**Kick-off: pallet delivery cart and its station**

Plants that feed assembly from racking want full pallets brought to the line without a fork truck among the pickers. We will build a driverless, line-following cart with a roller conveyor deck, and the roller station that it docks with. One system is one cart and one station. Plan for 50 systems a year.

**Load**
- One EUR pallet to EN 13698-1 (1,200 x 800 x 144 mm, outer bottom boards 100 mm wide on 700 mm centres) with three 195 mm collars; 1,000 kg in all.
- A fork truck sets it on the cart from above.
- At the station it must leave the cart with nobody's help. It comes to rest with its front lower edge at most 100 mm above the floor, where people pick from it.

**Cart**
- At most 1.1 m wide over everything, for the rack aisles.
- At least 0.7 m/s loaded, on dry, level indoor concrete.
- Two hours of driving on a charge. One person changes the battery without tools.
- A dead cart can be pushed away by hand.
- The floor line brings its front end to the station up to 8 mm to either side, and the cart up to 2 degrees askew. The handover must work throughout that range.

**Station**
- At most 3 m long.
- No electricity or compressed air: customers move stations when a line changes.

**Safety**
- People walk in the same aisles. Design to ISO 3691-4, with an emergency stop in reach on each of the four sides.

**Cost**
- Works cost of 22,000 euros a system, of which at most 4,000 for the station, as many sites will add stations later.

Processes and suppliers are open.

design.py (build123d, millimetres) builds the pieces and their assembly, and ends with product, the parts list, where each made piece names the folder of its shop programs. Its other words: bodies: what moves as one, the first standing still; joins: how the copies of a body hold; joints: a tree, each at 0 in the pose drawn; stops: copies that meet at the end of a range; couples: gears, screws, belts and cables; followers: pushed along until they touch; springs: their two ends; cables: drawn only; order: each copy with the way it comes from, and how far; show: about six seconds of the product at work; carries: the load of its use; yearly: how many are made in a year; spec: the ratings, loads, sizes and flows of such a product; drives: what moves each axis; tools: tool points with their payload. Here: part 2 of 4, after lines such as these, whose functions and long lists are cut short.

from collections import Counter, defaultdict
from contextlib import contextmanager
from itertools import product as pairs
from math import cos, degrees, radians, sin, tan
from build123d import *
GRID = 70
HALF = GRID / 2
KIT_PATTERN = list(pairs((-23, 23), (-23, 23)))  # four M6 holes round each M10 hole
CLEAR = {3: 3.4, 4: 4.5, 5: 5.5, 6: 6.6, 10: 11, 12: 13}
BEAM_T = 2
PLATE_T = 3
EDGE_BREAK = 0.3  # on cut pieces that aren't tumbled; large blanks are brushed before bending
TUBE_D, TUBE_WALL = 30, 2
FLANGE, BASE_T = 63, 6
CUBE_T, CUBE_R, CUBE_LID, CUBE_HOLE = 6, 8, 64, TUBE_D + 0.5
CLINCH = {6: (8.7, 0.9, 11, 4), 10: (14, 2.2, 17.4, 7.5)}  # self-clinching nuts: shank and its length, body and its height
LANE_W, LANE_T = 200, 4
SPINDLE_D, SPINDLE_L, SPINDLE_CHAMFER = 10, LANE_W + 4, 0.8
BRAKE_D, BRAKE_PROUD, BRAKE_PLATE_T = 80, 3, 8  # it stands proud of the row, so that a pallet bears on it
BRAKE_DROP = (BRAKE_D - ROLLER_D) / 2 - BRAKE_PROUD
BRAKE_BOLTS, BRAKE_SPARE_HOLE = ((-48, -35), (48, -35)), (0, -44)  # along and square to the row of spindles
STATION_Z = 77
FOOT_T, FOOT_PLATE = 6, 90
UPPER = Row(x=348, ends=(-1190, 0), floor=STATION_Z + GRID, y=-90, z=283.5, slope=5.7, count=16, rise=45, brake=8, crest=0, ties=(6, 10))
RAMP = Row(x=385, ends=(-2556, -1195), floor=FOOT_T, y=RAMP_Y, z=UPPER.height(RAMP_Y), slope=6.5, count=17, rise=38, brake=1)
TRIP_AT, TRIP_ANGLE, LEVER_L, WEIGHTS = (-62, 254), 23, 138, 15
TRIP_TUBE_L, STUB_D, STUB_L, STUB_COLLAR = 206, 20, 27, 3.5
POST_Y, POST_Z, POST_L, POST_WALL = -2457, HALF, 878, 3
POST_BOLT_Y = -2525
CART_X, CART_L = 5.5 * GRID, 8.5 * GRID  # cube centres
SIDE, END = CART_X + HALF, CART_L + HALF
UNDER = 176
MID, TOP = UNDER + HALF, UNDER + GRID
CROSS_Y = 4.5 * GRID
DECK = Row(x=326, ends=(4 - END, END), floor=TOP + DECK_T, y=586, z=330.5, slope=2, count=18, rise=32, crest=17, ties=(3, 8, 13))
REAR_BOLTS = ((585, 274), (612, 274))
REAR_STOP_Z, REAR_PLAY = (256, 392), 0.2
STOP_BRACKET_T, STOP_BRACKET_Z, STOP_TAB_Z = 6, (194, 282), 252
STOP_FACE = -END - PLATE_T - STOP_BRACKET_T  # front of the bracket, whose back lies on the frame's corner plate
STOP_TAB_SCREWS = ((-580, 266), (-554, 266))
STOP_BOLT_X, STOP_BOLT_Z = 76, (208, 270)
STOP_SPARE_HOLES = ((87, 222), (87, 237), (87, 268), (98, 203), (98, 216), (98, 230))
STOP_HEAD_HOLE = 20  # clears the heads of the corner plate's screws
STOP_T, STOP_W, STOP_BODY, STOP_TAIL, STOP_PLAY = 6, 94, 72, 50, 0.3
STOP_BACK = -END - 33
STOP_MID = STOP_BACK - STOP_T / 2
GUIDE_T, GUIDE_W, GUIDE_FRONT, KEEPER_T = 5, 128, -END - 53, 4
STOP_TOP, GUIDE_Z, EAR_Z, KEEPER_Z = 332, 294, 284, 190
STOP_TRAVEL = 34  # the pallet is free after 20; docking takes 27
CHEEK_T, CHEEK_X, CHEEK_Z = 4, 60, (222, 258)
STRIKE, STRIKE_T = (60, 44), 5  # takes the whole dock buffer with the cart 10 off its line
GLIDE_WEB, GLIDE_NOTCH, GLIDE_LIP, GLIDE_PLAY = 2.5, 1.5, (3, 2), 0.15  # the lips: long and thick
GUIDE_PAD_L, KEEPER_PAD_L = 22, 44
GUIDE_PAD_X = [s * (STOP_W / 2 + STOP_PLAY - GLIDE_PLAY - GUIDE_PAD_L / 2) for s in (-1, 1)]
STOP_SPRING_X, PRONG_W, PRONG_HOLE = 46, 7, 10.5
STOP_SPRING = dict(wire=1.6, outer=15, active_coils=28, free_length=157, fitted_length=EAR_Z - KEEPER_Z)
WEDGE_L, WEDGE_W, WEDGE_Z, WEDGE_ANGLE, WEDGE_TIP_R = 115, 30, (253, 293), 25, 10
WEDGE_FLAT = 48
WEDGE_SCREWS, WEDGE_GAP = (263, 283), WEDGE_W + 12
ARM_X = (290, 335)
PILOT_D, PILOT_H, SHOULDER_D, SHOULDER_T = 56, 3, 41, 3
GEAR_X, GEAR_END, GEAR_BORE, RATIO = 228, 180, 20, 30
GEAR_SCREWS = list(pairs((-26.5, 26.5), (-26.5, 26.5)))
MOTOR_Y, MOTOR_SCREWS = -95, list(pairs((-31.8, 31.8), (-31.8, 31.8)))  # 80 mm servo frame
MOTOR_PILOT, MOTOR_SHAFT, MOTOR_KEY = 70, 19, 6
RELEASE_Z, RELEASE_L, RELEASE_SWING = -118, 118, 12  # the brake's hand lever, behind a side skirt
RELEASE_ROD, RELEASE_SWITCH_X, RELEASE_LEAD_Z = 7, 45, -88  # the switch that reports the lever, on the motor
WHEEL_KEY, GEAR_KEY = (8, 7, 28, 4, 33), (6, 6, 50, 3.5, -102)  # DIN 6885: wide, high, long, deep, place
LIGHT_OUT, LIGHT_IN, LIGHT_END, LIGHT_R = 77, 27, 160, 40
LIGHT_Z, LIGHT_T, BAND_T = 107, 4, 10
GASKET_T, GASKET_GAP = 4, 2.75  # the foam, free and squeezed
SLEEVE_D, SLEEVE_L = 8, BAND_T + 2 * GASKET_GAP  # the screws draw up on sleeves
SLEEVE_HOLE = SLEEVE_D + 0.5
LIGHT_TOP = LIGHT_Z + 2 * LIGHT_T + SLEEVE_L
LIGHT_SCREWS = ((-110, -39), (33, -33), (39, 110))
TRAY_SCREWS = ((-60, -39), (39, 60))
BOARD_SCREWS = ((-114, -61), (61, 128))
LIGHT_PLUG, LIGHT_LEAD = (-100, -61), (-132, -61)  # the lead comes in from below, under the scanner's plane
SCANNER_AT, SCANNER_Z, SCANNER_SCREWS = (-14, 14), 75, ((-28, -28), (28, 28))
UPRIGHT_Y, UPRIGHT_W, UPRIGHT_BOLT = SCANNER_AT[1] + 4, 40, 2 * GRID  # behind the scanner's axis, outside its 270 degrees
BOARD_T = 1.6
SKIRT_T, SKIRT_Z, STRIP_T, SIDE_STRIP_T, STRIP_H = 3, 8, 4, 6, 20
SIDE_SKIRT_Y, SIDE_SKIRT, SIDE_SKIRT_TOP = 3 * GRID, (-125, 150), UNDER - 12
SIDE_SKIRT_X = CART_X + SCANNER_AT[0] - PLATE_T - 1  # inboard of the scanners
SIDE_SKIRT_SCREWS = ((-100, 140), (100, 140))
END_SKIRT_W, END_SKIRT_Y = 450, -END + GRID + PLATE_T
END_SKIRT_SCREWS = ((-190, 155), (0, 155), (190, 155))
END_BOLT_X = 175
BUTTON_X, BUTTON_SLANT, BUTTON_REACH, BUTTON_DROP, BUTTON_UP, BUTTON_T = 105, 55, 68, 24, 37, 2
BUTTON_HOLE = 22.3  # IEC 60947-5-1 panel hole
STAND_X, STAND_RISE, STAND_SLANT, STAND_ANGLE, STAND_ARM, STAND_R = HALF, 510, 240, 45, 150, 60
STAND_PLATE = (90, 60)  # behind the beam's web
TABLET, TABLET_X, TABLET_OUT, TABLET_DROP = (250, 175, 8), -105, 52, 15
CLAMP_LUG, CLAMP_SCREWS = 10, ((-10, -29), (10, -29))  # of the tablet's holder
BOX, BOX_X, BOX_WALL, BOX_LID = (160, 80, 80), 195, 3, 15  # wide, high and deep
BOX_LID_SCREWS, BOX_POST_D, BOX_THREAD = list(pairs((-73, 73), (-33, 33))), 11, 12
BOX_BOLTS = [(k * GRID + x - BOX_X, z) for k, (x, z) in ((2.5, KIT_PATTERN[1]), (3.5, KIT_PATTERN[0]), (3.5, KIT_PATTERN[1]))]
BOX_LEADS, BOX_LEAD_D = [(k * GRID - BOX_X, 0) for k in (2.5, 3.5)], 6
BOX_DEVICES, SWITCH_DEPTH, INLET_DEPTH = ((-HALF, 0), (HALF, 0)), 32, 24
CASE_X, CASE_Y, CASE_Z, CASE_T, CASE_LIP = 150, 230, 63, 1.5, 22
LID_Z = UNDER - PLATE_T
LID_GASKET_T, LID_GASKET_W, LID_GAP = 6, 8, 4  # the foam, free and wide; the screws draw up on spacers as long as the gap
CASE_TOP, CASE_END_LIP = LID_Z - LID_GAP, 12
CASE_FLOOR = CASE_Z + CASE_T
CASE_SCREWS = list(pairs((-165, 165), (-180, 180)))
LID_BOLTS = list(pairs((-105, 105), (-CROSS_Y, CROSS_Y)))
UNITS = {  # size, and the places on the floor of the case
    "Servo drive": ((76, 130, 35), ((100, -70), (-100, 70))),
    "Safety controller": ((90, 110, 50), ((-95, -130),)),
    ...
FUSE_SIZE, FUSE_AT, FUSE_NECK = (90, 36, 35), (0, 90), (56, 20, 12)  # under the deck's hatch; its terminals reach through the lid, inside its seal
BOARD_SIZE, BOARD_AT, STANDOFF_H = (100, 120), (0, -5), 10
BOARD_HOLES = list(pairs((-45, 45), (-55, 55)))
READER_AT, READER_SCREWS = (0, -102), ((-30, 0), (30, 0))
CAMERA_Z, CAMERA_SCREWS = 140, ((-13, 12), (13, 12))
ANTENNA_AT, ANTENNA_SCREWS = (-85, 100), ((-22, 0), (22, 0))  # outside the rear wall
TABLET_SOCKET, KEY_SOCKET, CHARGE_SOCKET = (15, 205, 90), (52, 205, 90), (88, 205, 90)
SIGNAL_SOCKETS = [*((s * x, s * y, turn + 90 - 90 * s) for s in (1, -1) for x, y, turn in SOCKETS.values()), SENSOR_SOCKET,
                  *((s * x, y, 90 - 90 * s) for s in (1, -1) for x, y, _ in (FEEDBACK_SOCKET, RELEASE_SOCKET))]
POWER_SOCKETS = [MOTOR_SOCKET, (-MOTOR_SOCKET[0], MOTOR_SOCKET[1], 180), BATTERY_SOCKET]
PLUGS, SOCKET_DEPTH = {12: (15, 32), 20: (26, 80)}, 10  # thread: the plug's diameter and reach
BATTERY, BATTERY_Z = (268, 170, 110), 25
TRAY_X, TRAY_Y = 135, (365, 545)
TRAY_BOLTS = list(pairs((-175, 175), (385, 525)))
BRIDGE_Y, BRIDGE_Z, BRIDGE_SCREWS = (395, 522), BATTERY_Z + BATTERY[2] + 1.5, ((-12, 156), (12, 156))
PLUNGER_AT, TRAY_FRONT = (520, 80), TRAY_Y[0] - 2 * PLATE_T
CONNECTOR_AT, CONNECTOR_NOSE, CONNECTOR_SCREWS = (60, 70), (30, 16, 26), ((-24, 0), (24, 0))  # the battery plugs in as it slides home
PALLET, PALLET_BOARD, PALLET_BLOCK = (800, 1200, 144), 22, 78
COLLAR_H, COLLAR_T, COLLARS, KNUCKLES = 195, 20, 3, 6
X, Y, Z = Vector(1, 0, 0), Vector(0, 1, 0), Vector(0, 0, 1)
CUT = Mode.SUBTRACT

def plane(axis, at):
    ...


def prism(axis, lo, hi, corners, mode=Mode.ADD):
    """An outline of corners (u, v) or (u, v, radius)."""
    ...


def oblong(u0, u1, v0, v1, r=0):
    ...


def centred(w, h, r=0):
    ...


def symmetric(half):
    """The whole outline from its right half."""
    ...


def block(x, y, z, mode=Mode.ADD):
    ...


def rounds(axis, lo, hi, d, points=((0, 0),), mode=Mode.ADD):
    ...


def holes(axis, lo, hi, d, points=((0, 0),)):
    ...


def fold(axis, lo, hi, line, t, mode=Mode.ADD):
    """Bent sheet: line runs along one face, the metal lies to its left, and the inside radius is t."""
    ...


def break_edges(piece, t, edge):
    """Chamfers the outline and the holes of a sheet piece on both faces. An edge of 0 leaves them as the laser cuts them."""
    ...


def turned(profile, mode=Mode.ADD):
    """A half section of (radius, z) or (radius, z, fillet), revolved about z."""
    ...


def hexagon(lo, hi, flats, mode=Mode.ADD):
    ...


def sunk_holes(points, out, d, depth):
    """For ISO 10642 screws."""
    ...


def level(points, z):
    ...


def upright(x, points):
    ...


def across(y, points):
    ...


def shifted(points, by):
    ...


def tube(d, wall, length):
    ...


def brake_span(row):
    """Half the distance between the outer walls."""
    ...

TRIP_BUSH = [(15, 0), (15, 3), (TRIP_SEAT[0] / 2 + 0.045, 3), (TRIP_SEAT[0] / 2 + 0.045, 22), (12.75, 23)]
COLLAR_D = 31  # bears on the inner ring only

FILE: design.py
def make_gearbox_case():
    """Bought right-angle gearbox, about the wheel's axis."""
    face = ARM_X[0]
    with BuildPart() as case:
        prism("X", GEAR_X - 45, GEAR_X + 45, centred(90, 90, 10))
        rounds("X", GEAR_X + 45, face, 90)
        rounds("X", face, face + PILOT_H, PILOT_D - 0.06)
        rounds("Y", MOTOR_Y + 14, -45, 76, [(GEAR_X, 0)])
        prism("Y", MOTOR_Y, MOTOR_Y + 14, oblong(GEAR_X - 40, GEAR_X + 40, -40, 40, 6))
        holes("X", GEAR_END, face + PILOT_H, COLLAR_D + 0.2)
        holes("X", face - 2, face + PILOT_H, SHOULDER_D)
        holes("Y", MOTOR_Y, 0, 28.2, [(GEAR_X, 0)])
        holes("Y", MOTOR_Y, MOTOR_Y + 3.5, MOTOR_PILOT, [(GEAR_X, 0)])
        holes("Y", MOTOR_Y + 3.5, MOTOR_Y + 10.2, 36.4, [(GEAR_X, 0)])
        holes("X", face - 14, face, 6, GEAR_SCREWS)
        holes("Y", MOTOR_Y, MOTOR_Y + 14, 5, shifted(MOTOR_SCREWS, (GEAR_X, 0)))
    return case.part


def make_gearbox_output():
    length = ARM_X[0] + PILOT_H - GEAR_END
    with BuildPart() as hollow:
        rounds("Z", 0, length, COLLAR_D)
        holes("Z", 0, length, GEAR_BORE)
        block((0, GEAR_BORE / 2 + 2.8), (-GEAR_KEY[0] / 2, GEAR_KEY[0] / 2), (0, length), CUT)
    return hollow.part


def make_gearbox_input():
    """Along z from the motor's face, like the motor's parts."""
    with BuildPart() as pinion:
        rounds("Z", 3.7, -MOTOR_Y - COLLAR_D / 2 - 0.2, 28)
        rounds("Z", 3.7, 10, 36)
        holes("Z", 0, 36, MOTOR_SHAFT)
        block((0, MOTOR_SHAFT / 2 + 2.8), (-MOTOR_KEY / 2, MOTOR_KEY / 2), (0, 36), CUT)
    return pinion.part


def make_motor_stator():
    with BuildPart() as stator:
        prism("Z", -10, 0, centred(80, 80, 6))
        rounds("Z", -110, -10, 76)
        rounds("Z", 0, 3, MOTOR_PILOT - 0.03)
        rounds("Y", -50, -30, 18, [(0, -35)])
        holes("Z", -92, -22, 43)
        holes("Z", -110, -22, 14.2)
        holes("Z", -22, 3, MOTOR_SHAFT + 0.2)
        holes("Z", -10, 0, CLEAR[5], MOTOR_SCREWS)
    return stator.part


def make_motor_rotor():
    with BuildPart() as rotor:
        rounds("Z", -156, -30, 14)
        rounds("Z", -30, 35, MOTOR_SHAFT)
        rounds("Z", -91.7, -22.3, 42)
        rounds("Z", -124, -118, 56)  # brake disc
        block((0, MOTOR_SHAFT / 2 + 2.5), (-MOTOR_KEY / 2, MOTOR_KEY / 2), (8, 32))
    return rotor.part


def make_motor_brake():
    with BuildPart() as brake:
        rounds("Z", -142, -110, 72)
        rounds("Y", -46, -32, 13, [(0, -133)])
        holes("Z", -124.3, -117.7, 58)
        holes("Z", -142, -110, 15)
        for lo in (-37, 31):
            holes("Y", lo, lo + 6, 5.2, [(0, RELEASE_Z)])
    return brake.part


def make_brake_lever():
    """The brake's latching hand release, about its two pivots."""
    with BuildPart() as lever:
        rounds("Z", -4, 4, 81)
        rounds("X", 0, RELEASE_L, RELEASE_ROD)
        holes("Z", -4, 4, 76)
        block((-50, -6), (-50, 50), (-4, 4), CUT)
        rounds("X", RELEASE_L - 30, RELEASE_L, 16)
        for lo in (-39.2, 31.2):
            rounds("Y", lo, lo + 8, 5)
    return lever.part


def make_release_switch():
    """Comes on the motor. The hand lever holds its plunger in, and its contacts closed, only while the lever is home."""
    x = RELEASE_SWITCH_X
    with BuildPart() as switch:
        block((x - 10, x + 5), (-10, 10), (-110, -78))
        rounds("Z", RELEASE_Z + RELEASE_ROD / 2, -110, 5, [(x, 0)])
        holes("Z", -110, 0, 76)
    return switch.part


def make_motor_encoder():
    with BuildPart() as encoder:
        turned([(7.5, -142), (24, -142), (24, -161), (21, -164), (0, -164), (0, -157), (7.5, -157)])
    return encoder.part


# ================================================================ pallet stops
def make_stop_bracket():
    """One piece across the lane's end. A pallet's blow pulls its two tabs straight, and presses its lower edge on the corner plate."""
    w, t, back, (low, high) = LANE_W / 2 + REAR_PLAY, STOP_BRACKET_T, STOP_FACE + STOP_BRACKET_T, STOP_BRACKET_Z
    tab, head = STOP_TAB_SCREWS[1][0] + 16, CART_X - DECK.x
    with BuildPart() as bracket:
        fold("Z", STOP_TAB_Z, high, [(w, tab), (w, back), (-w, back), (-w, tab)], t)
        prism("Y", STOP_FACE, back, symmetric([(w + t, low, 4), (w + t, STOP_TAB_Z - t), (w - 1.5 * t, STOP_TAB_Z - t), (w - 1.5 * t, STOP_TAB_Z)]))
        holes("X", -w - t, w + t, CLEAR[10], STOP_TAB_SCREWS)
        holes("Y", STOP_FACE, back, 6, symmetric([(STOP_BOLT_X, z) for z in STOP_BOLT_Z]))
        holes("Y", STOP_FACE, back, 8, symmetric(list(STOP_SPARE_HOLES)))
        holes("Y", STOP_FACE, back, STOP_HEAD_HOLE, symmetric([(head, MID)]))
        with BuildSketch(plane("Y", back)):
            with Locations((0, MID)):
                SlotCenterToCenter(2 * (GRID - head), STOP_HEAD_HOLE)
        extrude(amount=t, mode=CUT)
    return bracket.part


def stop_slot(width, z, pads, pad_l):
    """The plate's slot, with a notch in both edges at each pad."""
    deep = STOP_T / 2 + GLIDE_PLAY + GLIDE_WEB
    block((-width / 2 - STOP_PLAY, width / 2 + STOP_PLAY), (STOP_MID - deep + GLIDE_NOTCH, STOP_MID + deep - GLIDE_NOTCH), z, CUT)
    for x in pads:
        block((x - pad_l / 2 - GLIDE_PLAY, x + pad_l / 2 + GLIDE_PLAY), (STOP_MID - deep, STOP_MID + deep), z, CUT)


def glide_pad(length, sheet):
    """Its sliding face is z = 0; the groove opposite takes the edge of the sheet."""
    high, groove = GLIDE_WEB + GLIDE_LIP[0], sheet + 2 * GLIDE_PLAY
    with BuildPart() as pad:
        prism("Z", 0, high, centred(length, sheet + 2 * GLIDE_LIP[1]))
        prism("Z", GLIDE_WEB, high, centred(length, groove), CUT)
    return pad.part


def make_guide_pad():
    return glide_pad(GUIDE_PAD_L, GUIDE_T)


def make_keeper_pad():
    return glide_pad(KEEPER_PAD_L, KEEPER_T)


def make_stop_guide():
    top, ear, (low, high) = GUIDE_Z + GUIDE_T, STOP_BOLT_X + 8, STOP_BOLT_Z
    with BuildPart() as guide:
        fold("X", -GUIDE_W / 2, GUIDE_W / 2, [(STOP_FACE, low), (STOP_FACE, top), (GUIDE_FRONT, top)], GUIDE_T)
        prism("Y", STOP_FACE - GUIDE_T, STOP_FACE, oblong(-ear, ear, low - 10, high + 10, 4))
        holes("Y", GUIDE_FRONT, STOP_FACE, CLEAR[6], list(pairs((-STOP_BOLT_X, STOP_BOLT_X), STOP_BOLT_Z)))
        chamfer(guide.edges().filter_by(Axis.Z).group_by(Axis.Y)[0], 4)
        stop_slot(STOP_W, (GUIDE_Z, top), GUIDE_PAD_X, GUIDE_PAD_L)
        block((-WEDGE_GAP / 2, WEDGE_GAP / 2), (GUIDE_FRONT, STOP_BACK), (GUIDE_Z, top), CUT)
    return guide.part


def make_right_stop_cheek():
    """MIG welded to the guide, whose top it braces against the pallet's blow. The outer one carries the strike plate."""
    back, open_to, (low, high) = STOP_FACE - GUIDE_T, GUIDE_FRONT + 2.5 * CHEEK_T, CHEEK_Z
    with BuildPart() as cheek:
        fold("Z", low, high, [(WEDGE_GAP / 2, GUIDE_FRONT), (CHEEK_X, GUIDE_FRONT), (CHEEK_X, back)], CHEEK_T)
        prism("X", CHEEK_X - CHEEK_T, CHEEK_X, [(back, high), (back, GUIDE_Z - GUIDE_T), (back - GUIDE_T, GUIDE_Z), (open_to, GUIDE_Z), (open_to, high)])
    return cheek.part


def make_left_stop_cheek():
    return mirror(make_right_stop_cheek(), Plane.YZ)


def make_strike_plate():
    # MIG welded on the outer cheek, in line with the dock buffer
    with BuildPart() as plate:
        prism("Y", -STRIKE_T, 0, centred(*STRIKE, 4))
    return plate.part


def make_stop_keeper():
    """Guides the stop's tail, and seats its springs."""
    back, low, z, ear = STOP_FACE - GUIDE_T, KEEPER_Z - KEEPER_T, STOP_BOLT_Z[0], STOP_BOLT_X + 8
    with BuildPart() as keeper:
        fold("X", -GUIDE_W / 2, GUIDE_W / 2, [(GUIDE_FRONT + 2, low), (back, low), (back, z + 8)], KEEPER_T)
        prism("Y", back - KEEPER_T, back, oblong(-ear, ear, z - 10, z + 8, 4))
        holes("Y", back - KEEPER_T, back, CLEAR[6], [(-STOP_BOLT_X, z), (STOP_BOLT_X, z)])
        holes("Z", low, KEEPER_Z, PRONG_HOLE, [(-STOP_SPRING_X, STOP_MID), (STOP_SPRING_X, STOP_MID)])
        stop_slot(STOP_TAIL, (low, KEEPER_Z), [0], KEEPER_PAD_L)
    return keeper.part


def make_stop_plate():
    """Its ears meet the guide at the top of the stroke, its shoulders the keeper at the bottom. A prong under each ear guides a spring."""
    tail, body, ear, low, shoulder = STOP_TAIL / 2, STOP_BODY / 2, STOP_SPRING_X + 8, KEEPER_Z - KEEPER_T - 3, KEEPER_Z + STOP_TRAVEL
    near, far = STOP_SPRING_X - PRONG_W / 2, STOP_SPRING_X + PRONG_W / 2
    half = [(tail, low, 2), (tail, shoulder), (body, shoulder), (body, EAR_Z), (near, EAR_Z), (near, low, 2), (far, low, 2), (far, EAR_Z),
            (ear, EAR_Z), (ear, GUIDE_Z), (STOP_W / 2, GUIDE_Z), (STOP_W / 2, STOP_TOP, 3)]
    with BuildPart() as plate:
        prism("Y", STOP_BACK - STOP_T, STOP_BACK, symmetric(half))
        sunk_holes([(0, STOP_BACK, z) for z in WEDGE_SCREWS], Y, 6, STOP_T)
    return plate.part


WEDGE_THREAD = 16


def make_stop_wedge():
    low, high = WEDGE_Z
    tip = high - (WEDGE_L - WEDGE_FLAT) * tan(radians(WEDGE_ANGLE))
    with BuildPart() as wedge:
        prism("X", -WEDGE_W / 2, WEDGE_W / 2, [(0, low), (0, high), (-WEDGE_FLAT, high), (-WEDGE_L, tip, WEDGE_TIP_R), (-WEDGE_L, low)])
        holes("Y", -WEDGE_THREAD, 0, 6, [(0, z) for z in WEDGE_SCREWS])
        holes("Y", -WEDGE_THREAD - 3, 0, 5, [(0, z) for z in WEDGE_SCREWS])
    return wedge.part


def make_stop_spring():
    return tube(STOP_SPRING["outer"], STOP_SPRING["wire"], STOP_SPRING["fitted_length"])


def make_rear_stop():
    w, back, front, (low, high) = LANE_W / 2 + REAR_PLAY, END + 4, END - 60, REAR_STOP_Z
    with BuildPart() as stop:
        fold("Z", low, high, [(-w, front), (-w, back), (w, back), (w, front)], LANE_T)
        prism("X", -LANE_W, LANE_W, [(front, low + 40), (END - 22, low + 55), (END - 22, high), (front, high)], CUT)
        holes("X", -LANE_W, LANE_W, CLEAR[10], REAR_BOLTS)
    return stop.part


# ================================================================ corner lights and scanners
LIGHT_OUTLINE = [(-LIGHT_END, -LIGHT_OUT, 25), (LIGHT_OUT, -LIGHT_OUT, LIGHT_R), (LIGHT_OUT, LIGHT_END, 25), (LIGHT_IN, LIGHT_END), (LIGHT_IN, -LIGHT_IN, 8), (-LIGHT_END, -LIGHT_IN)]
LIGHT_ROOM = [(-142, -71, 4), (39, -71, 4), (71, -39, 4), (71, 142, 4), (51, 142, 4), (51, -31, 4), (31, -51, 4), (-142, -51, 4)]
LIGHT_BOARD = [(-122, -69), (38, -69), (69, -38), (69, 136), (53, 136), (53, -32), (32, -53), (-122, -53)]


def make_light_top():
    """Its two uprights hang it under the beams. A hole under each of their screws lets the driver through."""
    low, wall, lug = LIGHT_TOP - LIGHT_T, UPRIGHT_Y + LIGHT_T, UPRIGHT_W - LIGHT_END
    line = [(-LIGHT_IN, low), (wall, low), (wall, UNDER), (-16, UNDER)]
    with BuildPart() as top:
        prism("Z", low, LIGHT_TOP, LIGHT_OUTLINE)
        fold("X", -LIGHT_END, lug, line, LIGHT_T)
        fold("Y", -lug, LIGHT_END, [(-u, v) for u, v in reversed(line)], LIGHT_T)
        holes("Z", low, UNDER, CLEAR[10], [(-UPRIGHT_BOLT, 0), (0, UPRIGHT_BOLT)])
        sunk_holes(level(LIGHT_SCREWS, LIGHT_TOP), Z, 4, LIGHT_T)
    return top.part


def light_frame(t):
    with BuildPart() as frame:
        prism("Z", 0, t, LIGHT_OUTLINE)
        prism("Z", 0, t, LIGHT_ROOM, CUT)
        holes("Z", 0, t, SLEEVE_HOLE, LIGHT_SCREWS)
    return frame.part


def make_light_band():
    return light_frame(BAND_T)


def make_light_gasket():
    return light_frame(GASKET_T)


def make_light_sleeve():
    return tube(SLEEVE_D, 1.8, SLEEVE_L)


def make_light_base():
    with BuildPart() as base:
        prism("Z", 0, LIGHT_T, LIGHT_OUTLINE)
        for d, points in ((4, LIGHT_SCREWS + TRAY_SCREWS), (3, BOARD_SCREWS), (CLEAR[10], [LIGHT_LEAD])):
            holes("Z", 0, LIGHT_T, d, points)
    return base.part


def make_light_board():
    with BuildPart() as board:
        prism("Z", 0, BOARD_T, LIGHT_BOARD)
        holes("Z", 0, BOARD_T, 3.2, BOARD_SCREWS)
    return board.part


def make_light_strap():
    """Ties a light without a scanner to its stay."""
    with BuildPart() as strap:
        prism("Z", 0, LIGHT_T, [(-78, -40, 6), (-60, -52, 6), (12, -28, 15), (28, -12, 15), (52, 60, 6), (40, 78, 6)])
        holes("Z", 0, LIGHT_T, TUBE_D + 0.3)
        holes("Z", 0, LIGHT_T, CLEAR[4], TRAY_SCREWS)
        holes("Z", 0, LIGHT_T, CLEAR[12], KIT_PATTERN[::3])  # for the stay's screws and their driver
    return strap.part


def make_scanner_tray():
    with BuildPart() as tray:
        prism("Z", 0, LIGHT_T, [(-72, -51, 8), (15, -51, 8), (51, -15, 8), (51, 72, 8), (-34, 66, 8), (-66, 34, 8)])
        holes("Z", 0, LIGHT_T, CLEAR[4], [*TRAY_SCREWS, *shifted(SCANNER_SCREWS, SCANNER_AT)])
    return tray.part


def make_scanner_spacer():
    return tube(12, 3.5, LIGHT_Z - SCANNER_Z)


def make_scanner_body():
    with BuildPart() as body:
        prism("Z", 0, 44, centred(80, 80, 10))
        rounds("X", -46, -40, 12, [(0, 20)])
        holes("Z", 0, 8, 4, SCANNER_SCREWS)
    return body.part


def make_scanner_hood():
    with BuildPart() as hood:
        turned([(0, 44), (39, 44), (39, 50), (30, 54), (42, 82), (42, 87), (40, 89), (0, 89)])
    return hood.part


# ================================================================ skirts and stop buttons
def make_side_skirt_bracket():
    out, z = SIDE_SKIRT_X + PLATE_T, SIDE_SKIRT_SCREWS[0][1]
    with BuildPart() as bracket:
        fold("Y", -50, 50, [(CART_X + 18, UNDER), (SIDE_SKIRT_X, UNDER), (SIDE_SKIRT_X, z + 2)], PLATE_T)
        prism("X", SIDE_SKIRT_X, out, symmetric([(88, z + 2), (88, z - 10, 4), (112, z - 10, 4), (112, SIDE_SKIRT_TOP, 2)]))
        holes("X", SIDE_SKIRT_X, out, CLEAR[6], SIDE_SKIRT_SCREWS)
        holes("Z", UNDER - PLATE_T, UNDER, CLEAR[10], [(CART_X, -HALF), (CART_X, HALF)])
    return bracket.part


def make_side_skirt():
    with BuildPart() as skirt:
        prism("X", -SKIRT_T / 2, SKIRT_T / 2, oblong(*SIDE_SKIRT, SKIRT_Z, SIDE_SKIRT_TOP, 3))
        holes("X", -SKIRT_T, SKIRT_T, CLEAR[6], SIDE_SKIRT_SCREWS)
    return skirt.part


def make_side_strip():
    z = SIDE_SKIRT_SCREWS[0][1]
    with BuildPart() as strip:
        prism("X", -SIDE_STRIP_T, 0, oblong(-112, 112, z - STRIP_H / 2, z + STRIP_H / 2, 3))
        holes("X", -SIDE_STRIP_T, 0, 6, SIDE_SKIRT_SCREWS)
    return strip.part


def make_end_skirt_bracket(edge=EDGE_BREAK):
    """Bolted inside an end beam, it reaches down behind the beam's lower flange."""
    web, shelf = BEAM_T - END, UNDER + BEAM_T
    with BuildPart() as bracket:
        fold("X", -215, 215, [(web, MID + 16), (web, shelf), (END_SKIRT_Y, shelf), (END_SKIRT_Y, 142)], PLATE_T)
        block((-85, 85), (web, web + 3 * PLATE_T), (shelf, TOP), CUT)  # room for a lead and the stand's plate
        holes("Y", web, web + PLATE_T, CLEAR[10], [(x, MID) for x in (-END_BOLT_X, -BUTTON_X, BUTTON_X, END_BOLT_X)])
        break_edges(bracket, PLATE_T, edge)
        holes("Y", END_SKIRT_Y, END_SKIRT_Y + PLATE_T, CLINCH[6][0], END_SKIRT_SCREWS)
    return bracket.part


def make_end_skirt():
    """Hangs by its top edge only: a hand folds it up to reach the plunger and slide the battery out."""
    with BuildPart() as skirt:
        prism("Y", -SKIRT_T, 0, oblong(-END_SKIRT_W / 2, END_SKIRT_W / 2, SKIRT_Z, UNDER - 2, 3))
        holes("Y", -SKIRT_T, 0, CLEAR[6], END_SKIRT_SCREWS)
    return skirt.part


def make_end_strip(edge=EDGE_BREAK):
    z = END_SKIRT_SCREWS[0][1]
    with BuildPart() as strip:
        prism("Y", -STRIP_T, 0, oblong(-215, 215, z - STRIP_H / 2, z + STRIP_H / 2, 3))
        holes("Y", -STRIP_T, 0, CLEAR[6], END_SKIRT_SCREWS)
        break_edges(strip, STRIP_T, edge)
    return strip.part


def on_slant(up):
    return -BUTTON_REACH + up * cos(radians(BUTTON_SLANT)), -BUTTON_DROP + up * sin(radians(BUTTON_SLANT))


BUTTON_FACE = Plane((0, *on_slant(BUTTON_UP)), x_dir=X, z_dir=(0, -sin(radians(BUTTON_SLANT)), cos(radians(BUTTON_SLANT))))


def make_button_bracket():
    """About its bolt, on a beam's web that looks to -y."""
    with BuildPart() as bracket:
        fold("X", -26, 26, [on_slant(BUTTON_UP + 26), on_slant(0), (0, -BUTTON_DROP), (0, 9.5)], BUTTON_T)
        holes("Y", -BUTTON_T, 0, CLEAR[10])
        fillet(bracket.edges().filter_by(Axis((0, 0, 0), BUTTON_FACE.z_dir)).sort_by(Axis.Z)[-2:], 22)
        with BuildSketch(BUTTON_FACE):
            Circle(BUTTON_HOLE / 2)
        extrude(amount=-BUTTON_T, mode=CUT)
    return bracket.part


def make_stop_switch():
    with BuildPart() as switch:
        turned([(0, -30), (11, -30), (11, 0), (25, 0), (25, 2), (14, 2), (14, 9), (8.1, 9), (8.1, -4), (0, -4)])
    return switch.part


def make_stop_button():
    with BuildPart() as button:
        turned([(0, 0), (8, 0), (8, 13), (15, 13), (16, 15), (16, 22), (13, 25), (0, 26)])
    return button.part


def make_switch_nut():
    return tube(29, 3.5, 5)


# ================================================================ tablet stand
STAND_WAY = Vector(0, sin(radians(STAND_ANGLE)), cos(radians(STAND_ANGLE)))
STAND_KNEE = Z * STAND_RISE + STAND_WAY * STAND_SLANT
TABLET_SEAT = Pos(STAND_KNEE + X * TABLET_X) * Rot(-STAND_ANGLE, 0, 0)


def make_stand_tube():
    with BuildPart() as stand:
        with BuildLine() as path:
            first, second = Z * STAND_RISE, STAND_KNEE
            back = STAND_R * tan(radians(STAND_ANGLE / 2))
            Line((0, 0, 0), first - Z * back)
            TangentArc(first - Z * back, first + STAND_WAY * back, tangent=Z)
            Line(first + STAND_WAY * back, second - STAND_WAY * STAND_R)
            TangentArc(second - STAND_WAY * STAND_R, second - X * STAND_R, tangent=STAND_WAY)
            Line(second - X * STAND_R, second - X * STAND_ARM)
        with BuildSketch() as section:
            Circle(TUBE_D / 2)
            Circle(TUBE_D / 2 - TUBE_WALL, mode=CUT)
        sweep(section.sketch, path.wire())
    return stand.part


def make_stand_plate():
    with BuildPart() as plate:
        prism("Y", -BASE_T, 0, centred(*STAND_PLATE, 4))
        holes("Y", -BASE_T, 0, CUBE_HOLE)
        holes("Y", -BASE_T, 0, CLEAR[6], KIT_PATTERN)
    return plate.part


def make_tablet_holder():
    """About the tube, which runs along x; the screen looks to +z."""
    w, l, t = TABLET
    with BuildPart() as holder:
        rounds("X", -20, 20, TUBE_D + 16)
        block((-20, 20), (-CLAMP_LUG, CLAMP_LUG), (-36, 0))
        rounds("Z", 0, TABLET_OUT - 8, 28)
        prism("Z", TABLET_OUT - 8, TABLET_OUT + t + 2, oblong(-45, 45, TABLET_DROP - l / 2 - 5, TABLET_DROP + l / 2 + 5, 6))
        block((-w, w), (TABLET_DROP - l / 2, TABLET_DROP + l / 2), (TABLET_OUT, TABLET_OUT + t), CUT)
        block((-w, w), (TABLET_DROP - l / 2 + 4, TABLET_DROP + l / 2 - 4), (TABLET_OUT, TABLET_OUT + 2 * t), CUT)
        holes("X", -20, 20, TUBE_D)
        block((-20, 20), (-1, 1), (-36, 0), CUT)
        holes("Y", 0, CLAMP_LUG, CLEAR[5], CLAMP_SCREWS)
        holes("Y", -CLAMP_LUG, 0, 5, CLAMP_SCREWS)
    return holder.part


def make_tablet():
    w, l, t = TABLET
    with BuildPart() as tablet:
        prism("Z", 0, t, centred(w, l, 12))
        prism("Z", t - 0.3, t, centred(w - 36, l - 20, 1), CUT)
    return tablet.part

def box_shell(outside, rim):
    """Half of the bought switch box, from its closed face to its rim, with a post in each corner."""
    w, h, _ = BOX
    floor = outside + (BOX_WALL if rim > outside else -BOX_WALL)
    prism("Y", *sorted((outside, rim)), centred(w, h, 6))
    prism("Y", *sorted((floor, rim)), centred(w - 2 * BOX_WALL, h - 2 * BOX_WALL, 3), CUT)
    rounds("Y", *sorted((floor, rim)), BOX_POST_D, BOX_LID_SCREWS)


def make_switch_box():
    rim = BOX[2] - BOX_LID
    with BuildPart() as box:
        box_shell(0, rim)
        holes("Y", rim - BOX_THREAD, rim, 4, BOX_LID_SCREWS)
        holes("Y", 0, BOX_WALL, CLEAR[6], BOX_BOLTS)
        holes("Y", 0, BOX_WALL, CLEAR[10], BOX_LEADS)
    return box.part


def make_switch_box_lid():
    # The seal that comes in its rim isn't drawn
    rim, face = BOX[2] - BOX_LID, BOX[2]
    with BuildPart() as lid:
        box_shell(face, rim)
        holes("Y", rim, face, CLEAR[4], BOX_LID_SCREWS)
        holes("Y", rim, face, CUBE_HOLE, BOX_DEVICES)
    return lid.part


def make_main_switch():
    with BuildPart() as switch:
        turned([(0, -SWITCH_DEPTH), (15, -SWITCH_DEPTH), (15, 0), (19, 0), (19, 4), (12, 8), (0, 8)])
        prism("X", -1.5, 1.5, oblong(-10, 10, 6, 28, 5))
    return switch.part


def make_charging_inlet():
    with BuildPart() as inlet:
        turned([(0, -INLET_DEPTH), (15, -INLET_DEPTH), (15, 0), (19, 0), (19, 3), (10, 3), (10, -14), (0, -14)])
        block((8, 12), (-2, 2), (-14, 3), CUT)  # keyway
    return inlet.part


# ================================================================ control module and battery
def unit_screws(size):
    return [(-size[0] / 2 + 8, -size[1] / 2 + 8), (size[0] / 2 - 8, size[1] / 2 - 8)]


def make_control_case(edge=EDGE_BREAK):
    # Seam sealer closes the four corners, and isn't drawn
    x, y, t, lip = CASE_X, CASE_Y, CASE_T, CASE_TOP - CASE_T
    flat_x, flat_y = x - 2 * t, y - 2 * t
    with BuildPart() as case:
        fold("Y", -flat_y, flat_y, [(-x - CASE_LIP, lip), (-x, lip), (-x, CASE_Z), (x, CASE_Z), (x, lip), (x + CASE_LIP, lip)], t)
        fold("X", -flat_x, flat_x, [(-y - CASE_END_LIP, lip), (-y, lip), (-y, CASE_Z), (y, CASE_Z), (y, lip), (y + CASE_END_LIP, lip)], t)
        holes("Z", lip, LID_Z, CLEAR[6], CASE_SCREWS)
        for s in (-1, 1):
            block((s * (x + 12), s * (x + CASE_LIP)), (-30, 30), (lip, LID_Z), CUT)  # passes an axle's screw
        fixings = [p for size, places in UNITS.values() for at in places for p in shifted(unit_screws(size), at)]
        holes("Z", CASE_Z, CASE_FLOOR, CLEAR[4], fixings + shifted(READER_SCREWS, READER_AT))
        holes("Z", CASE_Z, CASE_FLOOR, 4.2, shifted(BOARD_HOLES, BOARD_AT))
        holes("Z", CASE_Z, CASE_FLOOR, 8, [READER_AT])
        holes("Y", -y, y, CLEAR[4], shifted(CAMERA_SCREWS, (0, CAMERA_Z)))
        holes("Y", -y, y, 8, [(0, CAMERA_Z)])
        holes("Y", 0, y, CLEAR[4], shifted(ANTENNA_SCREWS, ANTENNA_AT))
        holes("Y", 0, y, 10, [ANTENNA_AT])
        break_edges(case, t, edge)
    return case.part


def make_control_lid(edge=EDGE_BREAK):
    x, y, ear = CASE_X + CASE_LIP + 3, CASE_Y + 5, CROSS_Y + 20
    with BuildPart() as lid:
        prism("Z", 0, PLATE_T, symmetric([(125, -ear, 8), (125, -y - 30, 8), (x, -y, 8), (x, y, 8), (125, y + 30, 8), (125, ear, 8)]))
        holes("Z", 0, PLATE_T, CLEAR[10], LID_BOLTS)
        holes("Z", 0, PLATE_T, CLEAR[4], shifted(unit_screws(FUSE_SIZE), FUSE_AT))
        with BuildSketch():
            with Locations(FUSE_AT):
                RectangleRounded(FUSE_NECK[0] + 1, FUSE_NECK[1] + 1, 3)
        extrude(amount=PLATE_T, mode=CUT)
        break_edges(lid, PLATE_T, edge)
        holes("Z", 0, PLATE_T, CLINCH[6][0], CASE_SCREWS)
        holes("Z", 0, PLATE_T, 12, [p[:2] for p in (*SIGNAL_SOCKETS, TABLET_SOCKET, KEY_SOCKET, CHARGE_SOCKET)])
        holes("Z", 0, PLATE_T, 20, [p[:2] for p in POWER_SOCKETS])
    return lid.part


def make_lid_gasket():
    """Closed-cell foam between the case's four lips and the lid, inside the screws."""
    w, l = 2 * (CASE_X + CASE_T), 2 * (CASE_Y + CASE_T)
    with BuildPart() as gasket:
        prism("Z", 0, LID_GASKET_T, centred(w + 2 * LID_GASKET_W, l + 2 * LID_GASKET_W, LID_GASKET_W + 2))
        prism("Z", 0, LID_GASKET_T, centred(w, l, 2), CUT)
    return gasket.part


def make_fuse_holder():
    """A sealed panel fuse box: flange with its gasket, cover over the fuses, and a neck with the terminals below."""
    (w, l, h), (wide, long, deep) = FUSE_SIZE, FUSE_NECK
    with BuildPart() as holder:
        prism("Z", 0, 12, centred(w, l, 5))
        prism("Z", 12, h, centred(w - 8, l - 4, 5))
        prism("Z", -deep, 0, centred(wide, long, 3))
        holes("Z", 0, 8, 4, unit_screws(FUSE_SIZE))
    return holder.part


def make_interface_board():
    with BuildPart() as board:
        prism("Z", 0, BOARD_T, centred(*BOARD_SIZE))
        holes("Z", 0, BOARD_T, 3.2, BOARD_HOLES)
    return board.part


def make_unit(size):
    """A bought electric unit: its housing, and a terminal strip along each long side."""
    w, l, h = size
    with BuildPart() as unit:
        prism("Z", 0, h - 8, centred(w, l, 3))
        for s in (-1, 1):
            block((s * (w / 2 - 14), s * (w / 2 - 2)), (4 - l / 2, l / 2 - 4), (h - 8, h))
        for x in range(-round(w / 2) + 20, round(w / 2) - 19, 8):
            block((x - 1, x + 1), (4 - l / 2, l / 2 - 4), (h - 8, h - 2))
        holes("Z", 0, 8, 4, unit_screws(size))
    return unit.part


def make_camera():
    """About its lead, on a wall that looks to -y; the lens looks down."""
    with BuildPart() as camera:
        prism("Y", -38, 0, oblong(-20, 20, -20, 22, 3))
        rounds("Z", -38, -20, 18, [(0, -20)])
        holes("Y", -8, 0, 4, CAMERA_SCREWS)
    return camera.part


def make_tag_reader():
    with BuildPart() as reader:
        prism("Z", -20, 0, centred(80, 46, 6))
        holes("Z", -8, 0, 4, READER_SCREWS)
    return reader.part


def make_antenna():
    """About its lead, on a wall that looks to +y."""
    with BuildPart() as antenna:
        prism("Y", 0, 18, centred(64, 40, 12))
        holes("Y", 0, 8, 4, ANTENNA_SCREWS)
    return antenna.part


def make_socket(d):
    """A keyed panel socket with its angled plug; the lead leaves along x, at the height of the beams' holes."""
    body, reach = PLUGS[d]
    with BuildPart() as socket:
        hexagon(0, 4, d + 4)
        turned([(0, -SOCKET_DEPTH), (d / 2, -SOCKET_DEPTH), (d / 2, 6), (body / 2, 6), (body / 2, HALF + body / 2), (0, HALF + body / 2)])
        rounds("X", 0, reach, body - 2, [(0, HALF)])
    return socket.part


def make_grommet(bore, outside, hole=CLEAR[10]):
    """As it is sold; its hole squeezes it."""
    r = outside / 2
    with BuildPart() as grommet:
        turned([(bore / 2, 1.5), (r + 1.3, 1.5), (r + 1.3, 0), (r, 0), (r, -7), (hole / 2 - 0.3, -8), (bore / 2, -8)])
    return grommet.part


def make_battery_tray(edge=EDGE_BREAK):
    x, shelf, low = TRAY_X + PLATE_T, TOP - PLATE_T, BATTERY_Z - PLATE_T
    with BuildPart() as tray:
        fold("Y", *TRAY_Y, [(-195, shelf), (-x, shelf), (-x, low), (x, low), (x, shelf), (195, shelf)], PLATE_T)
        holes("Z", shelf, TOP, CLEAR[10], TRAY_BOLTS)
        holes("X", -x, x, CLEAR[6], [p for y in BRIDGE_Y for p in shifted(BRIDGE_SCREWS, (y, 0))])
        break_edges(tray, PLATE_T, edge)
        fold("X", -100, 100, [(TRAY_FRONT, CONNECTOR_AT[1] + 22), (TRAY_FRONT, low), (TRAY_Y[0] + 10, low)], PLATE_T)
        prism("Y", TRAY_FRONT, TRAY_Y[0], shifted([c[:2] for c in centred(CONNECTOR_NOSE[0] + 1, CONNECTOR_NOSE[1] + 1)], CONNECTOR_AT), CUT)
        holes("Y", TRAY_FRONT, TRAY_Y[0], CLEAR[4], shifted(CONNECTOR_SCREWS, CONNECTOR_AT))
        holes("X", TRAY_X, x, CLINCH[6][0], [PLUNGER_AT])
    return tray.part


def make_battery_bridge():
    """Spans the tray, and keeps the battery from lifting."""
    top = BRIDGE_SCREWS[0][1] + 9
    with BuildPart() as bridge:
        fold("Y", -21, 21, [(-TRAY_X, top), (-TRAY_X, BRIDGE_Z), (TRAY_X, BRIDGE_Z), (TRAY_X, top)], PLATE_T)
        holes("X", -TRAY_X, TRAY_X, CLEAR[6], BRIDGE_SCREWS)
    return bridge.part


def make_battery():
    (w, l, h), (x, z), (wide, high, nose) = BATTERY, CONNECTOR_AT, CONNECTOR_NOSE
    with BuildPart() as pack:
        prism("Y", -l / 2, l / 2, oblong(-w / 2, w / 2, 0, h, 6))
        prism("Y", l / 2 - 22, l / 2, oblong(-50, 50, h - 50, h - 22, 10), CUT)  # grip
        block((x - wide / 2 - 0.2, x + wide / 2 + 0.2), (-l / 2, TRAY_FRONT + nose - sum(TRAY_Y) / 2), (z - BATTERY_Z - high / 2 - 0.2, z - BATTERY_Z + high / 2 + 0.2), CUT)
        holes("X", w / 2 - 8, w / 2, 4.6, [(PLUNGER_AT[0] - sum(TRAY_Y) / 2, PLUNGER_AT[1] - BATTERY_Z)])
    return pack.part


def make_plunger():
    with BuildPart() as plunger:
        turned([(0, -14), (2, -14), (2, -6.5), (3, -6.5), (3, 0), (5, 0), (5, 10), (3, 12), (7, 18), (7, 24), (0, 25)])
    return plunger.part


def make_battery_connector():
    """On the tray's front flange; its nose points to +y."""
    w, h, nose = CONNECTOR_NOSE
    with BuildPart() as connector:
        prism("Y", -8, 0, centred(60, h + 8, 4))
        prism("Y", -22, nose, centred(w, h, 3))
        chamfer(connector.faces().sort_by(Axis.Y)[-1].edges(), 2)
        holes("Y", -8, 0, 4, CONNECTOR_SCREWS)
    return connector.part


# ================================================================ the load
def make_pallet():
    """About the middle of its front lower edge."""
    (w, l, h), t = PALLET, PALLET_BOARD
    runners, rows = ((-400, -300), (-72.5, 72.5), (300, 400)), ((0, 145), (527.5, 672.5), (1055, l))
    with BuildPart() as pallet:
        for x in runners:
            block(x, (0, l), (0, t))
            for y in rows:
                block((x[0] + 1, x[1] - 1), (y[0] + 1, y[1] - 1), (t, t + PALLET_BLOCK))
        for y in rows:
            block((-w / 2, w / 2), y, (h - 2 * t, h - t))
        for x in ((-400, -255), (-214, -114), (-72.5, 72.5), (114, 214), (255, 400)):
            block(x, (0, l), (h - t, h))
        for s, (y, way) in pairs((-1, 1), ((0, 1), (l, -1))):
            prism("Z", 0, h, [(s * w / 2, y), (s * (w / 2 - 15), y), (s * w / 2, y + way * 15)], CUT)
    return pallet.part


def make_collar():
    w, l, _ = PALLET
    with BuildPart() as collar:
        prism("Z", 0, COLLAR_H, centred(w, l))
        chamfer(collar.edges().filter_by(Axis.Z), 9)
        prism("Z", 0, COLLAR_H, centred(w - 2 * COLLAR_T, l - 2 * COLLAR_T), CUT)
        chamfer(collar.edges().filter_by(Axis.Z, reverse=True), 1.5)
    return collar.part


def make_collar_hinge():
    """About a collar's corner whose faces look to +x and -y; its tabs reach over what lies below."""
    pitch = (COLLAR_H - 6) / KNUCKLES
    with BuildPart() as hinge:
        rounds("Z", 4, COLLAR_H - 4, 5, [(-1, 1)])
        for k in range(KNUCKLES):
            rounds("Z", 4 + k * pitch, 2 + (k + 1) * pitch, 9, [(-1, 1)])
        for axis, s, out in (("Y", -1, -1), ("X", 1, 1)):
            prism(axis, *sorted((0, 2 * out)), oblong(*sorted((s * 2, s * 66)), 2, COLLAR_H - 2))
            prism(axis, *sorted((2 * out, 4 * out)), [(s * 32, 40), (s * 32, -22, 4), (s * 60, -30, 6), (s * 66, -22), (s * 66, 40)])
            prism(axis, *sorted((2 * out, 6 * out)), oblong(*sorted((s * 44, s * 50)), -16, 52, 2))
            for z in (36, 68, 100, 132, 160):
                prism(axis, *sorted((2 * out, 4 * out)), oblong(*sorted((s * 8, s * (38 if z in (68, 132) else 56))), z - 3, z + 3, 2))
            rounds(axis, *sorted((2 * out, 3.5 * out)), 8, [(s * 52, z) for z in (68, 132)])
            rounds(axis, *sorted((4 * out, 5.5 * out)), 8, [(s * 59, 20)])
    return hinge.part


# ================================================================ standard parts
PITCH = {3: 0.5, 4: 0.7, 5: 0.8, 6: 1, 10: 1.5, 12: 1.75}
FLATS = {6: 10, 10: 16, 12: 18}


def shank(d, length):
    turned([(0, 0), (d / 2, 0), (d / 2, 0.5 - length), (d / 2 - 0.5, -length), (0, -length)])


def make_button_screw(d, length):
    head, high, key = {3: (5.7, 1.65, 2), 4: (7.6, 2.2, 2.5), 6: (10.5, 3.3, 4), 10: (17.5, 5.5, 6)}[d]
    with BuildPart() as screw:
        turned([(0, 0), (head / 2, 0), (head / 2, 0.15 * high), (0.45 * head, 0.4 * high), (0.22 * head, high), (0, high)])
        shank(d, length)
        hexagon(0.45 * high, high, key, CUT)
    return screw.part


def make_cap_screw(d, length):
    head, key = {4: (7, 3), 5: (8.5, 4), 6: (10, 5)}[d]
    with BuildPart() as screw:
        rounds("Z", 0, d, head)
        shank(d, length)
        hexagon(0.45 * d, d, key, CUT)
    return screw.part


def make_sunk_screw(d, length):
    with BuildPart() as screw:
        turned([(0, 0), (1.12 * d, 0), (d / 2, -0.62 * d), (0, -0.62 * d)])
        shank(d, length)
        hexagon(-0.44 * d, 0, {4: 2.5, 6: 4}[d], CUT)
    return screw.part


def make_hex_bolt(d, length):
    with BuildPart() as bolt:
        hexagon(0, {6: 4, 10: 6.4, 12: 7.5}[d], FLATS[d])
        shank(d, length)
    return bolt.part


def make_lock_nut(d):
    body, high = {6: (5.2, 7), 10: (8.4, 11.4), 12: (10.8, 14.4)}[d]
    with BuildPart() as nut:
        hexagon(0, body, FLATS[d])
        turned([(0, body), (0.47 * FLATS[d], body), (0.4 * FLATS[d], high), (0, high)])
        holes("Z", 0, high, d)
    return nut.part


def make_clinch_nut(d):
    neck, deep, body, high = CLINCH[d]
    with BuildPart() as nut:
        turned([(d / 2, -deep), (neck / 2, -deep), (neck / 2, 0), (body / 2, 0), (body / 2, high), (d / 2, high)])
    return nut.part


def make_ring(bore, outside, width):
    return tube(outside, (outside - bore) / 2, width)


# ================================================================ fitting
PLACES, BODIES, STEPS, ROLLERS = defaultdict(list), defaultdict(list), [[]], []
JOINS, JOINTS, STOPS, COUPLES, FOLLOWERS, SPRINGS, CABLES, DRIVES = [], [], [], [], [], [], [], []
ALONG_X = Rot(0, 90, 0)


def numbers(v):
    return [round(c, 4) + 0.0 for c in v]


def facing(point, way):
    """A place whose z axis points this way."""
    return Plane(point, z_dir=way).location


class Site:
    """A frame on the product, and the body that pieces fitted there belong to. Moves lead from a piece's place outward."""

    def __init__(self, frame, body):
        self.frame, self.body = frame, body

    def sub(self, frame=Location(), body=None):
        return Site(self.frame * frame, body or self.body)

    def point(self, *p):
        return numbers((self.frame * Pos(*p)).position)

    def way(self, v):
        return numbers((self.frame * Pos(v)).position - self.frame.position)

    def step(self, names, moves):
        STEPS[-1].append({"put": names, "path": [self.way(m) for m in moves]} if moves else {"put": names})
        return names

    def copy(self, piece, place, body=None):
        PLACES[piece].append(self.frame * place)
        BODIES[body or self.body].append(f"{piece}-{len(PLACES[piece])}")
        return BODIES[body or self.body][-1]

    def put(self, piece, place=Location(), *moves, body=None):
        return self.step([self.copy(piece, place, body)], moves)[0]

    def many(self, piece, places, *moves):
        return self.step([self.copy(piece, place) for place in places], moves)

    def unit(self, parts, *moves):
        """The parts (piece, place, body) of one bought unit."""
        return self.step([self.copy(*part) for part in parts], moves)

    def screws(self, piece, points, out, *then):
        return self.many(piece, [facing(p, out) for p in points], out * (int(piece.rpartition("x")[2]) + 2), *then)

    def bolts(self, piece, points, out, grip, *nut_moves):
        """Screws through a grip, and their lock nuts."""
        size, _, length = piece.rpartition(" ")[2].partition("x")
        self.screws(piece, points, out)
        return self.many(f"Lock nut {size}", [facing(Vector(p) - out * grip, -out) for p in points], -out * (int(length) - grip + 1), *nut_moves)

    @contextmanager
    def bench(self, name, *moves):
        """What is fitted inside is built aside, and then brought in as one."""
        STEPS.append([])
        yield
        steps = STEPS.pop()
        steps[0].pop("path", None)
        name = f"{name} {sum(map(len, PLACES.values()))}"
        STEPS[-1].append({"group": name, "steps": steps})
        self.step([f"@{name}"], moves)

    def joint(self, name, kind, at, axis, **more):
        JOINTS.append({"name": name, "type": kind, "on": self.body, "moves": name, "at": self.point(*at), "axis": self.way(axis), **more})
        return name

    def cable(self, d, corners, finish="black rubber", last=None):
        """A lead along straight runs, with bends of 3.3 diameters' radius."""
        corners = [Vector(c) for c in corners]
        ways = [(b - a).normalized() for a, b in zip(corners, corners[1:])]
        marks = [(corners[0], ways[0])]
        for corner, a, b in zip(corners[1:], ways, ways[1:]):
            back = max(3.3 * d * tan(radians(a.get_angle(b)) / 2), d)
            marks += [(corner - a * back, a), (corner + b * back, b)]
        marks.append((corners[-1], ways[-1]))
        bodies = [self.body] * (len(marks) - 1) + [last or self.body]
        CABLES.append({"d": d, "finish": finish, "through": [[body, self.point(*p), self.way(w)] for body, (p, w) in zip(bodies, marks)]})


def join(kind, first, *others):
    JOINS.extend([first, other, kind] for other in others)


def corners(site, x, y):
    """The four corners of a kit frame, each with its outer faces to +x and -y."""
    return [site.sub(Pos(sx * x, sy * y) * Rot(0, 0, 90 * k)) for k, (sx, sy) in enumerate(((1, -1), (1, 1), (-1, 1), (-1, -1)))]


def fit_cube(site, *moves):
    with site.bench("cube", *moves):
        join("weld", site.put("Cube"), site.put("Cube lid", Location(), Y * -20))


def fit_frame(site, x, y, cross_beam, side_beam, bolt_ends=True):
    """Without bolt_ends, the cross beams wait for the pieces that share their screws."""
    out, four = HALF + PLATE_T, corners(site, x, y)
    for k, corner in enumerate(four):
        bolted = bolt_ends or k % 2
        corner.put(side_beam if k % 2 else cross_beam, Pos(-(y if k % 2 else x), 0), *([Z * 100] if k else []))
        if k and bolted:
            four[k - 1].bolts("Button screw M10x20", [(out, GRID, 0)], X, PLATE_T + BEAM_T, X * -70)
        with corner.bench("corner", Z * 100):
            fit_cube(corner.sub(Rot(0, -90, 0)))
            corner.put("Corner plate", Location(), (X - Y) * 50)
            corner.bolts("Button screw M10x25", [(out, 0, 0)], X, PLATE_T + CUBE_T, Y * 60)
            corner.bolts("Button screw M10x25", [(0, -out, 0)], -Y, PLATE_T + CUBE_T, Y * 70)
        if bolted:
            corner.bolts("Button screw M10x20", [(-GRID, -out, 0)], -Y, PLATE_T + BEAM_T, Y * 70)
    if bolt_ends:
        four[-1].bolts("Button screw M10x20", [(out, GRID, 0)], X, PLATE_T + BEAM_T, X * -70)


def fit_tube(site, piece, *moves, flange="Tube flange", far_end=None):
    """A kit tube from z = 0, MIG welded into its flange; far_end is (piece, place) of a second plate."""
    with site.bench("weldment", *moves):
        pipe = site.put(piece)
        join("weld", pipe, site.put(flange, Location(), Z * -20))
        if far_end:
            join("weld", pipe, site.put(far_end[0], far_end[1], Z * 20))


def fit_clinch_nuts(site, sheet, points, out, piece="Clinch nut M6"):
    join("press", sheet, *site.many(piece, [facing(p, out) for p in points], out * 10))


def fit_rollers(site, row, side, name, tie="Tie"):
    tubes, spindles = [], defaultdict(list)
    for k in range(row.count):
        if k == row.brake:
            continue
        kind = tie if k in row.ties else "Crest" if k == row.crest else "Roller"
        spot, body = facing((side * row.x, *row.at(k)), X * side), f"{name} roller {len(ROLLERS) + 1}"
        tubes.append(site.unit([(f"{kind} spindle" if kind == tie else f"{kind} core", spot, None), (f"{kind} tube", spot, body)], Z * 120)[1])
        ROLLERS.append(site.joint(body, "hinge", spot.position, X))
        if kind != tie:
            spindles[f"{kind} spindle"].append(spot)
    # A sprung spindle comes in with its roller and snaps into both walls; the order slides it in along its axis
    for piece, spots in spindles.items():
        site.many(piece, spots, X * side * (SPINDLE_L + 5))
    for s in (-1, 1) if row.ties else ():
        site.screws("Tie bolt M10x16", upright(side * row.x + s * LANE_W / 2, [row.at(k) for k in row.ties]), X * s)
    return tubes


def fit_brake_roller(site, row, name):
    seat, wall = site.sub(Pos(0, *row.at(row.brake)) * Rot(row.slope, 0, 0)), brake_span(row)
    spot, body = Pos(0, 0, -BRAKE_DROP) * ALONG_X, f"{name.lower()} brake roller"
    with site.bench("brake roller", Z * 150):
        seat.unit([(f"{name} brake spindle", spot, None), (f"{name} brake tube", spot, body)])
        for s in (-1, 1):
            seat.put("Brake plate", Pos(s * (wall - BRAKE_PLATE_T / 2), 0), X * s * 20)
    seat.joint(body, "hinge", spot.position, X)
    for s, (y, z) in pairs((-1, 1), BRAKE_BOLTS):
        seat.screws("Hex bolt M12x35", [(s * (wall - BRAKE_PLATE_T), y, z)], X * -s, Y * y / 3, Z * 120)
        seat.many("Lock nut M12", [facing((s * (wall + LANE_T), y, z), X * s)], X * s * 30)


def fit_foot(site, plate, beam_opens=None):
    """The driver reaches the upper screws through the lower flange's holes, before the plate is on. A cube is tapped for them; a beam takes nuts."""
    flange = STATION_Z - PLATE_T
    fit_tube(site.sub(Pos(0, 0, FOOT_T)), "Foot tube", Z * -30, far_end=("Tube flange", Pos(0, 0, flange - FOOT_T)))
    for x, y in KIT_PATTERN[::3]:
        site.screws("Button screw M6x10" if beam_opens is None else "Button screw M6x16", [(x, y, flange)], -Z, X * x)
        if beam_opens is not None:
            site.put("Lock nut M6", Pos(x, y, STATION_Z + BEAM_T), Z * 15, beam_opens * 70)
    site.put(plate, Location(), Z * -20)
    site.screws("Sunk screw M6x20", level(KIT_PATTERN, 0), -Z)
    for x, y in KIT_PATTERN:
        site.put("Lock nut M6", Pos(x, y, FOOT_T + PLATE_T), Z * 12, X * x)


def fit_trip_lever(site):
    hub, inner = site.sub(Pos(0, *TRIP_AT) * Rot(TRIP_ANGLE, 0, 0), "trip lever"), UPPER.x - LANE_W / 2
    with site.bench("trip lever", Z * 120):
        fit_cube(hub)
        for way, piece in ((X, "Trip tube"), (-X, "Trip tube"), (-Y, "Lever tube")):
            face = hub.sub(Plane(way * HALF, x_dir=Z, z_dir=way).location)
            fit_tube(face, piece, Z * 30)
            face.screws("Button screw M6x10", level(KIT_PATTERN, PLATE_T), Z)
            if piece == "Lever tube":
                join("press", f"{piece}-1", face.put("Tube plug", Pos(0, 0, LEVER_L), Z * 20))
            else:
                bush = face.put("Trip bush", facing((0, 0, TRIP_TUBE_L + TRIP_BUSH[1][1]), -Z), Z * 30)
                join("press", f"{piece}-{len(PLACES[piece])}", bush)
                face.put("Trip stub", facing((0, 0, inner - HALF), -Z), Z * 35, body=site.body)
        for k in range(WEIGHTS):
            hub.put("Weight plate", Pos(0, 0, -HALF - PLATE_T * (k + 1)), Z * -20)
        hub.screws("Cap screw M6x55", level(KIT_PATTERN[::3], -HALF - WEIGHTS * PLATE_T), -Z)
    for s in (-1, 1):
        site.screws("Button screw M10x16", [(s * (inner + LANE_T), *TRIP_AT)], X * s, Z * 100)
    # The lever swings freely and hangs by its counterweight
    site.joint("trip lever", "hinge", (0, *TRIP_AT), X)


def fit_post(site):
    wall = RAMP.x + LANE_W / 2
    base = site.sub(Pos(-wall - PLATE_T - HALF, POST_Y, POST_Z))
    with site.bench("post", X * -60):
        fit_cube(base)
        base.put("Post bracket", Location(), Y * -20)
        base.screws("Hex bolt M6x10", across(-HALF - PLATE_T, KIT_PATTERN), -Y)
        base.put("Side flange", facing(X * -HALF, -X), X * -20)
        base.screws("Hex bolt M6x10", upright(-HALF - PLATE_T, KIT_PATTERN), -X)
        mast = base.sub(Pos(0, 0, HALF))
        fit_tube(mast, "Post tube", Z * 20, flange="Base flange", far_end=("Tube flange", Pos(0, 0, POST_L - PLATE_T)))
        mast.screws("Hex bolt M6x12", level(KIT_PATTERN, BASE_T), Z)
        mast.put("Post head", Pos(0, 0, POST_L), Z * 20)
        mast.bolts("Hex bolt M6x16", level(KIT_PATTERN, POST_L + PLATE_T), Z, 2 * PLATE_T)
    site.bolts("Hex bolt M10x25", [(LANE_T - wall, POST_BOLT_Y, POST_Z)], X, PLATE_T + LANE_T)


HANDS = ((-1, "Left"), (1, "Right"))
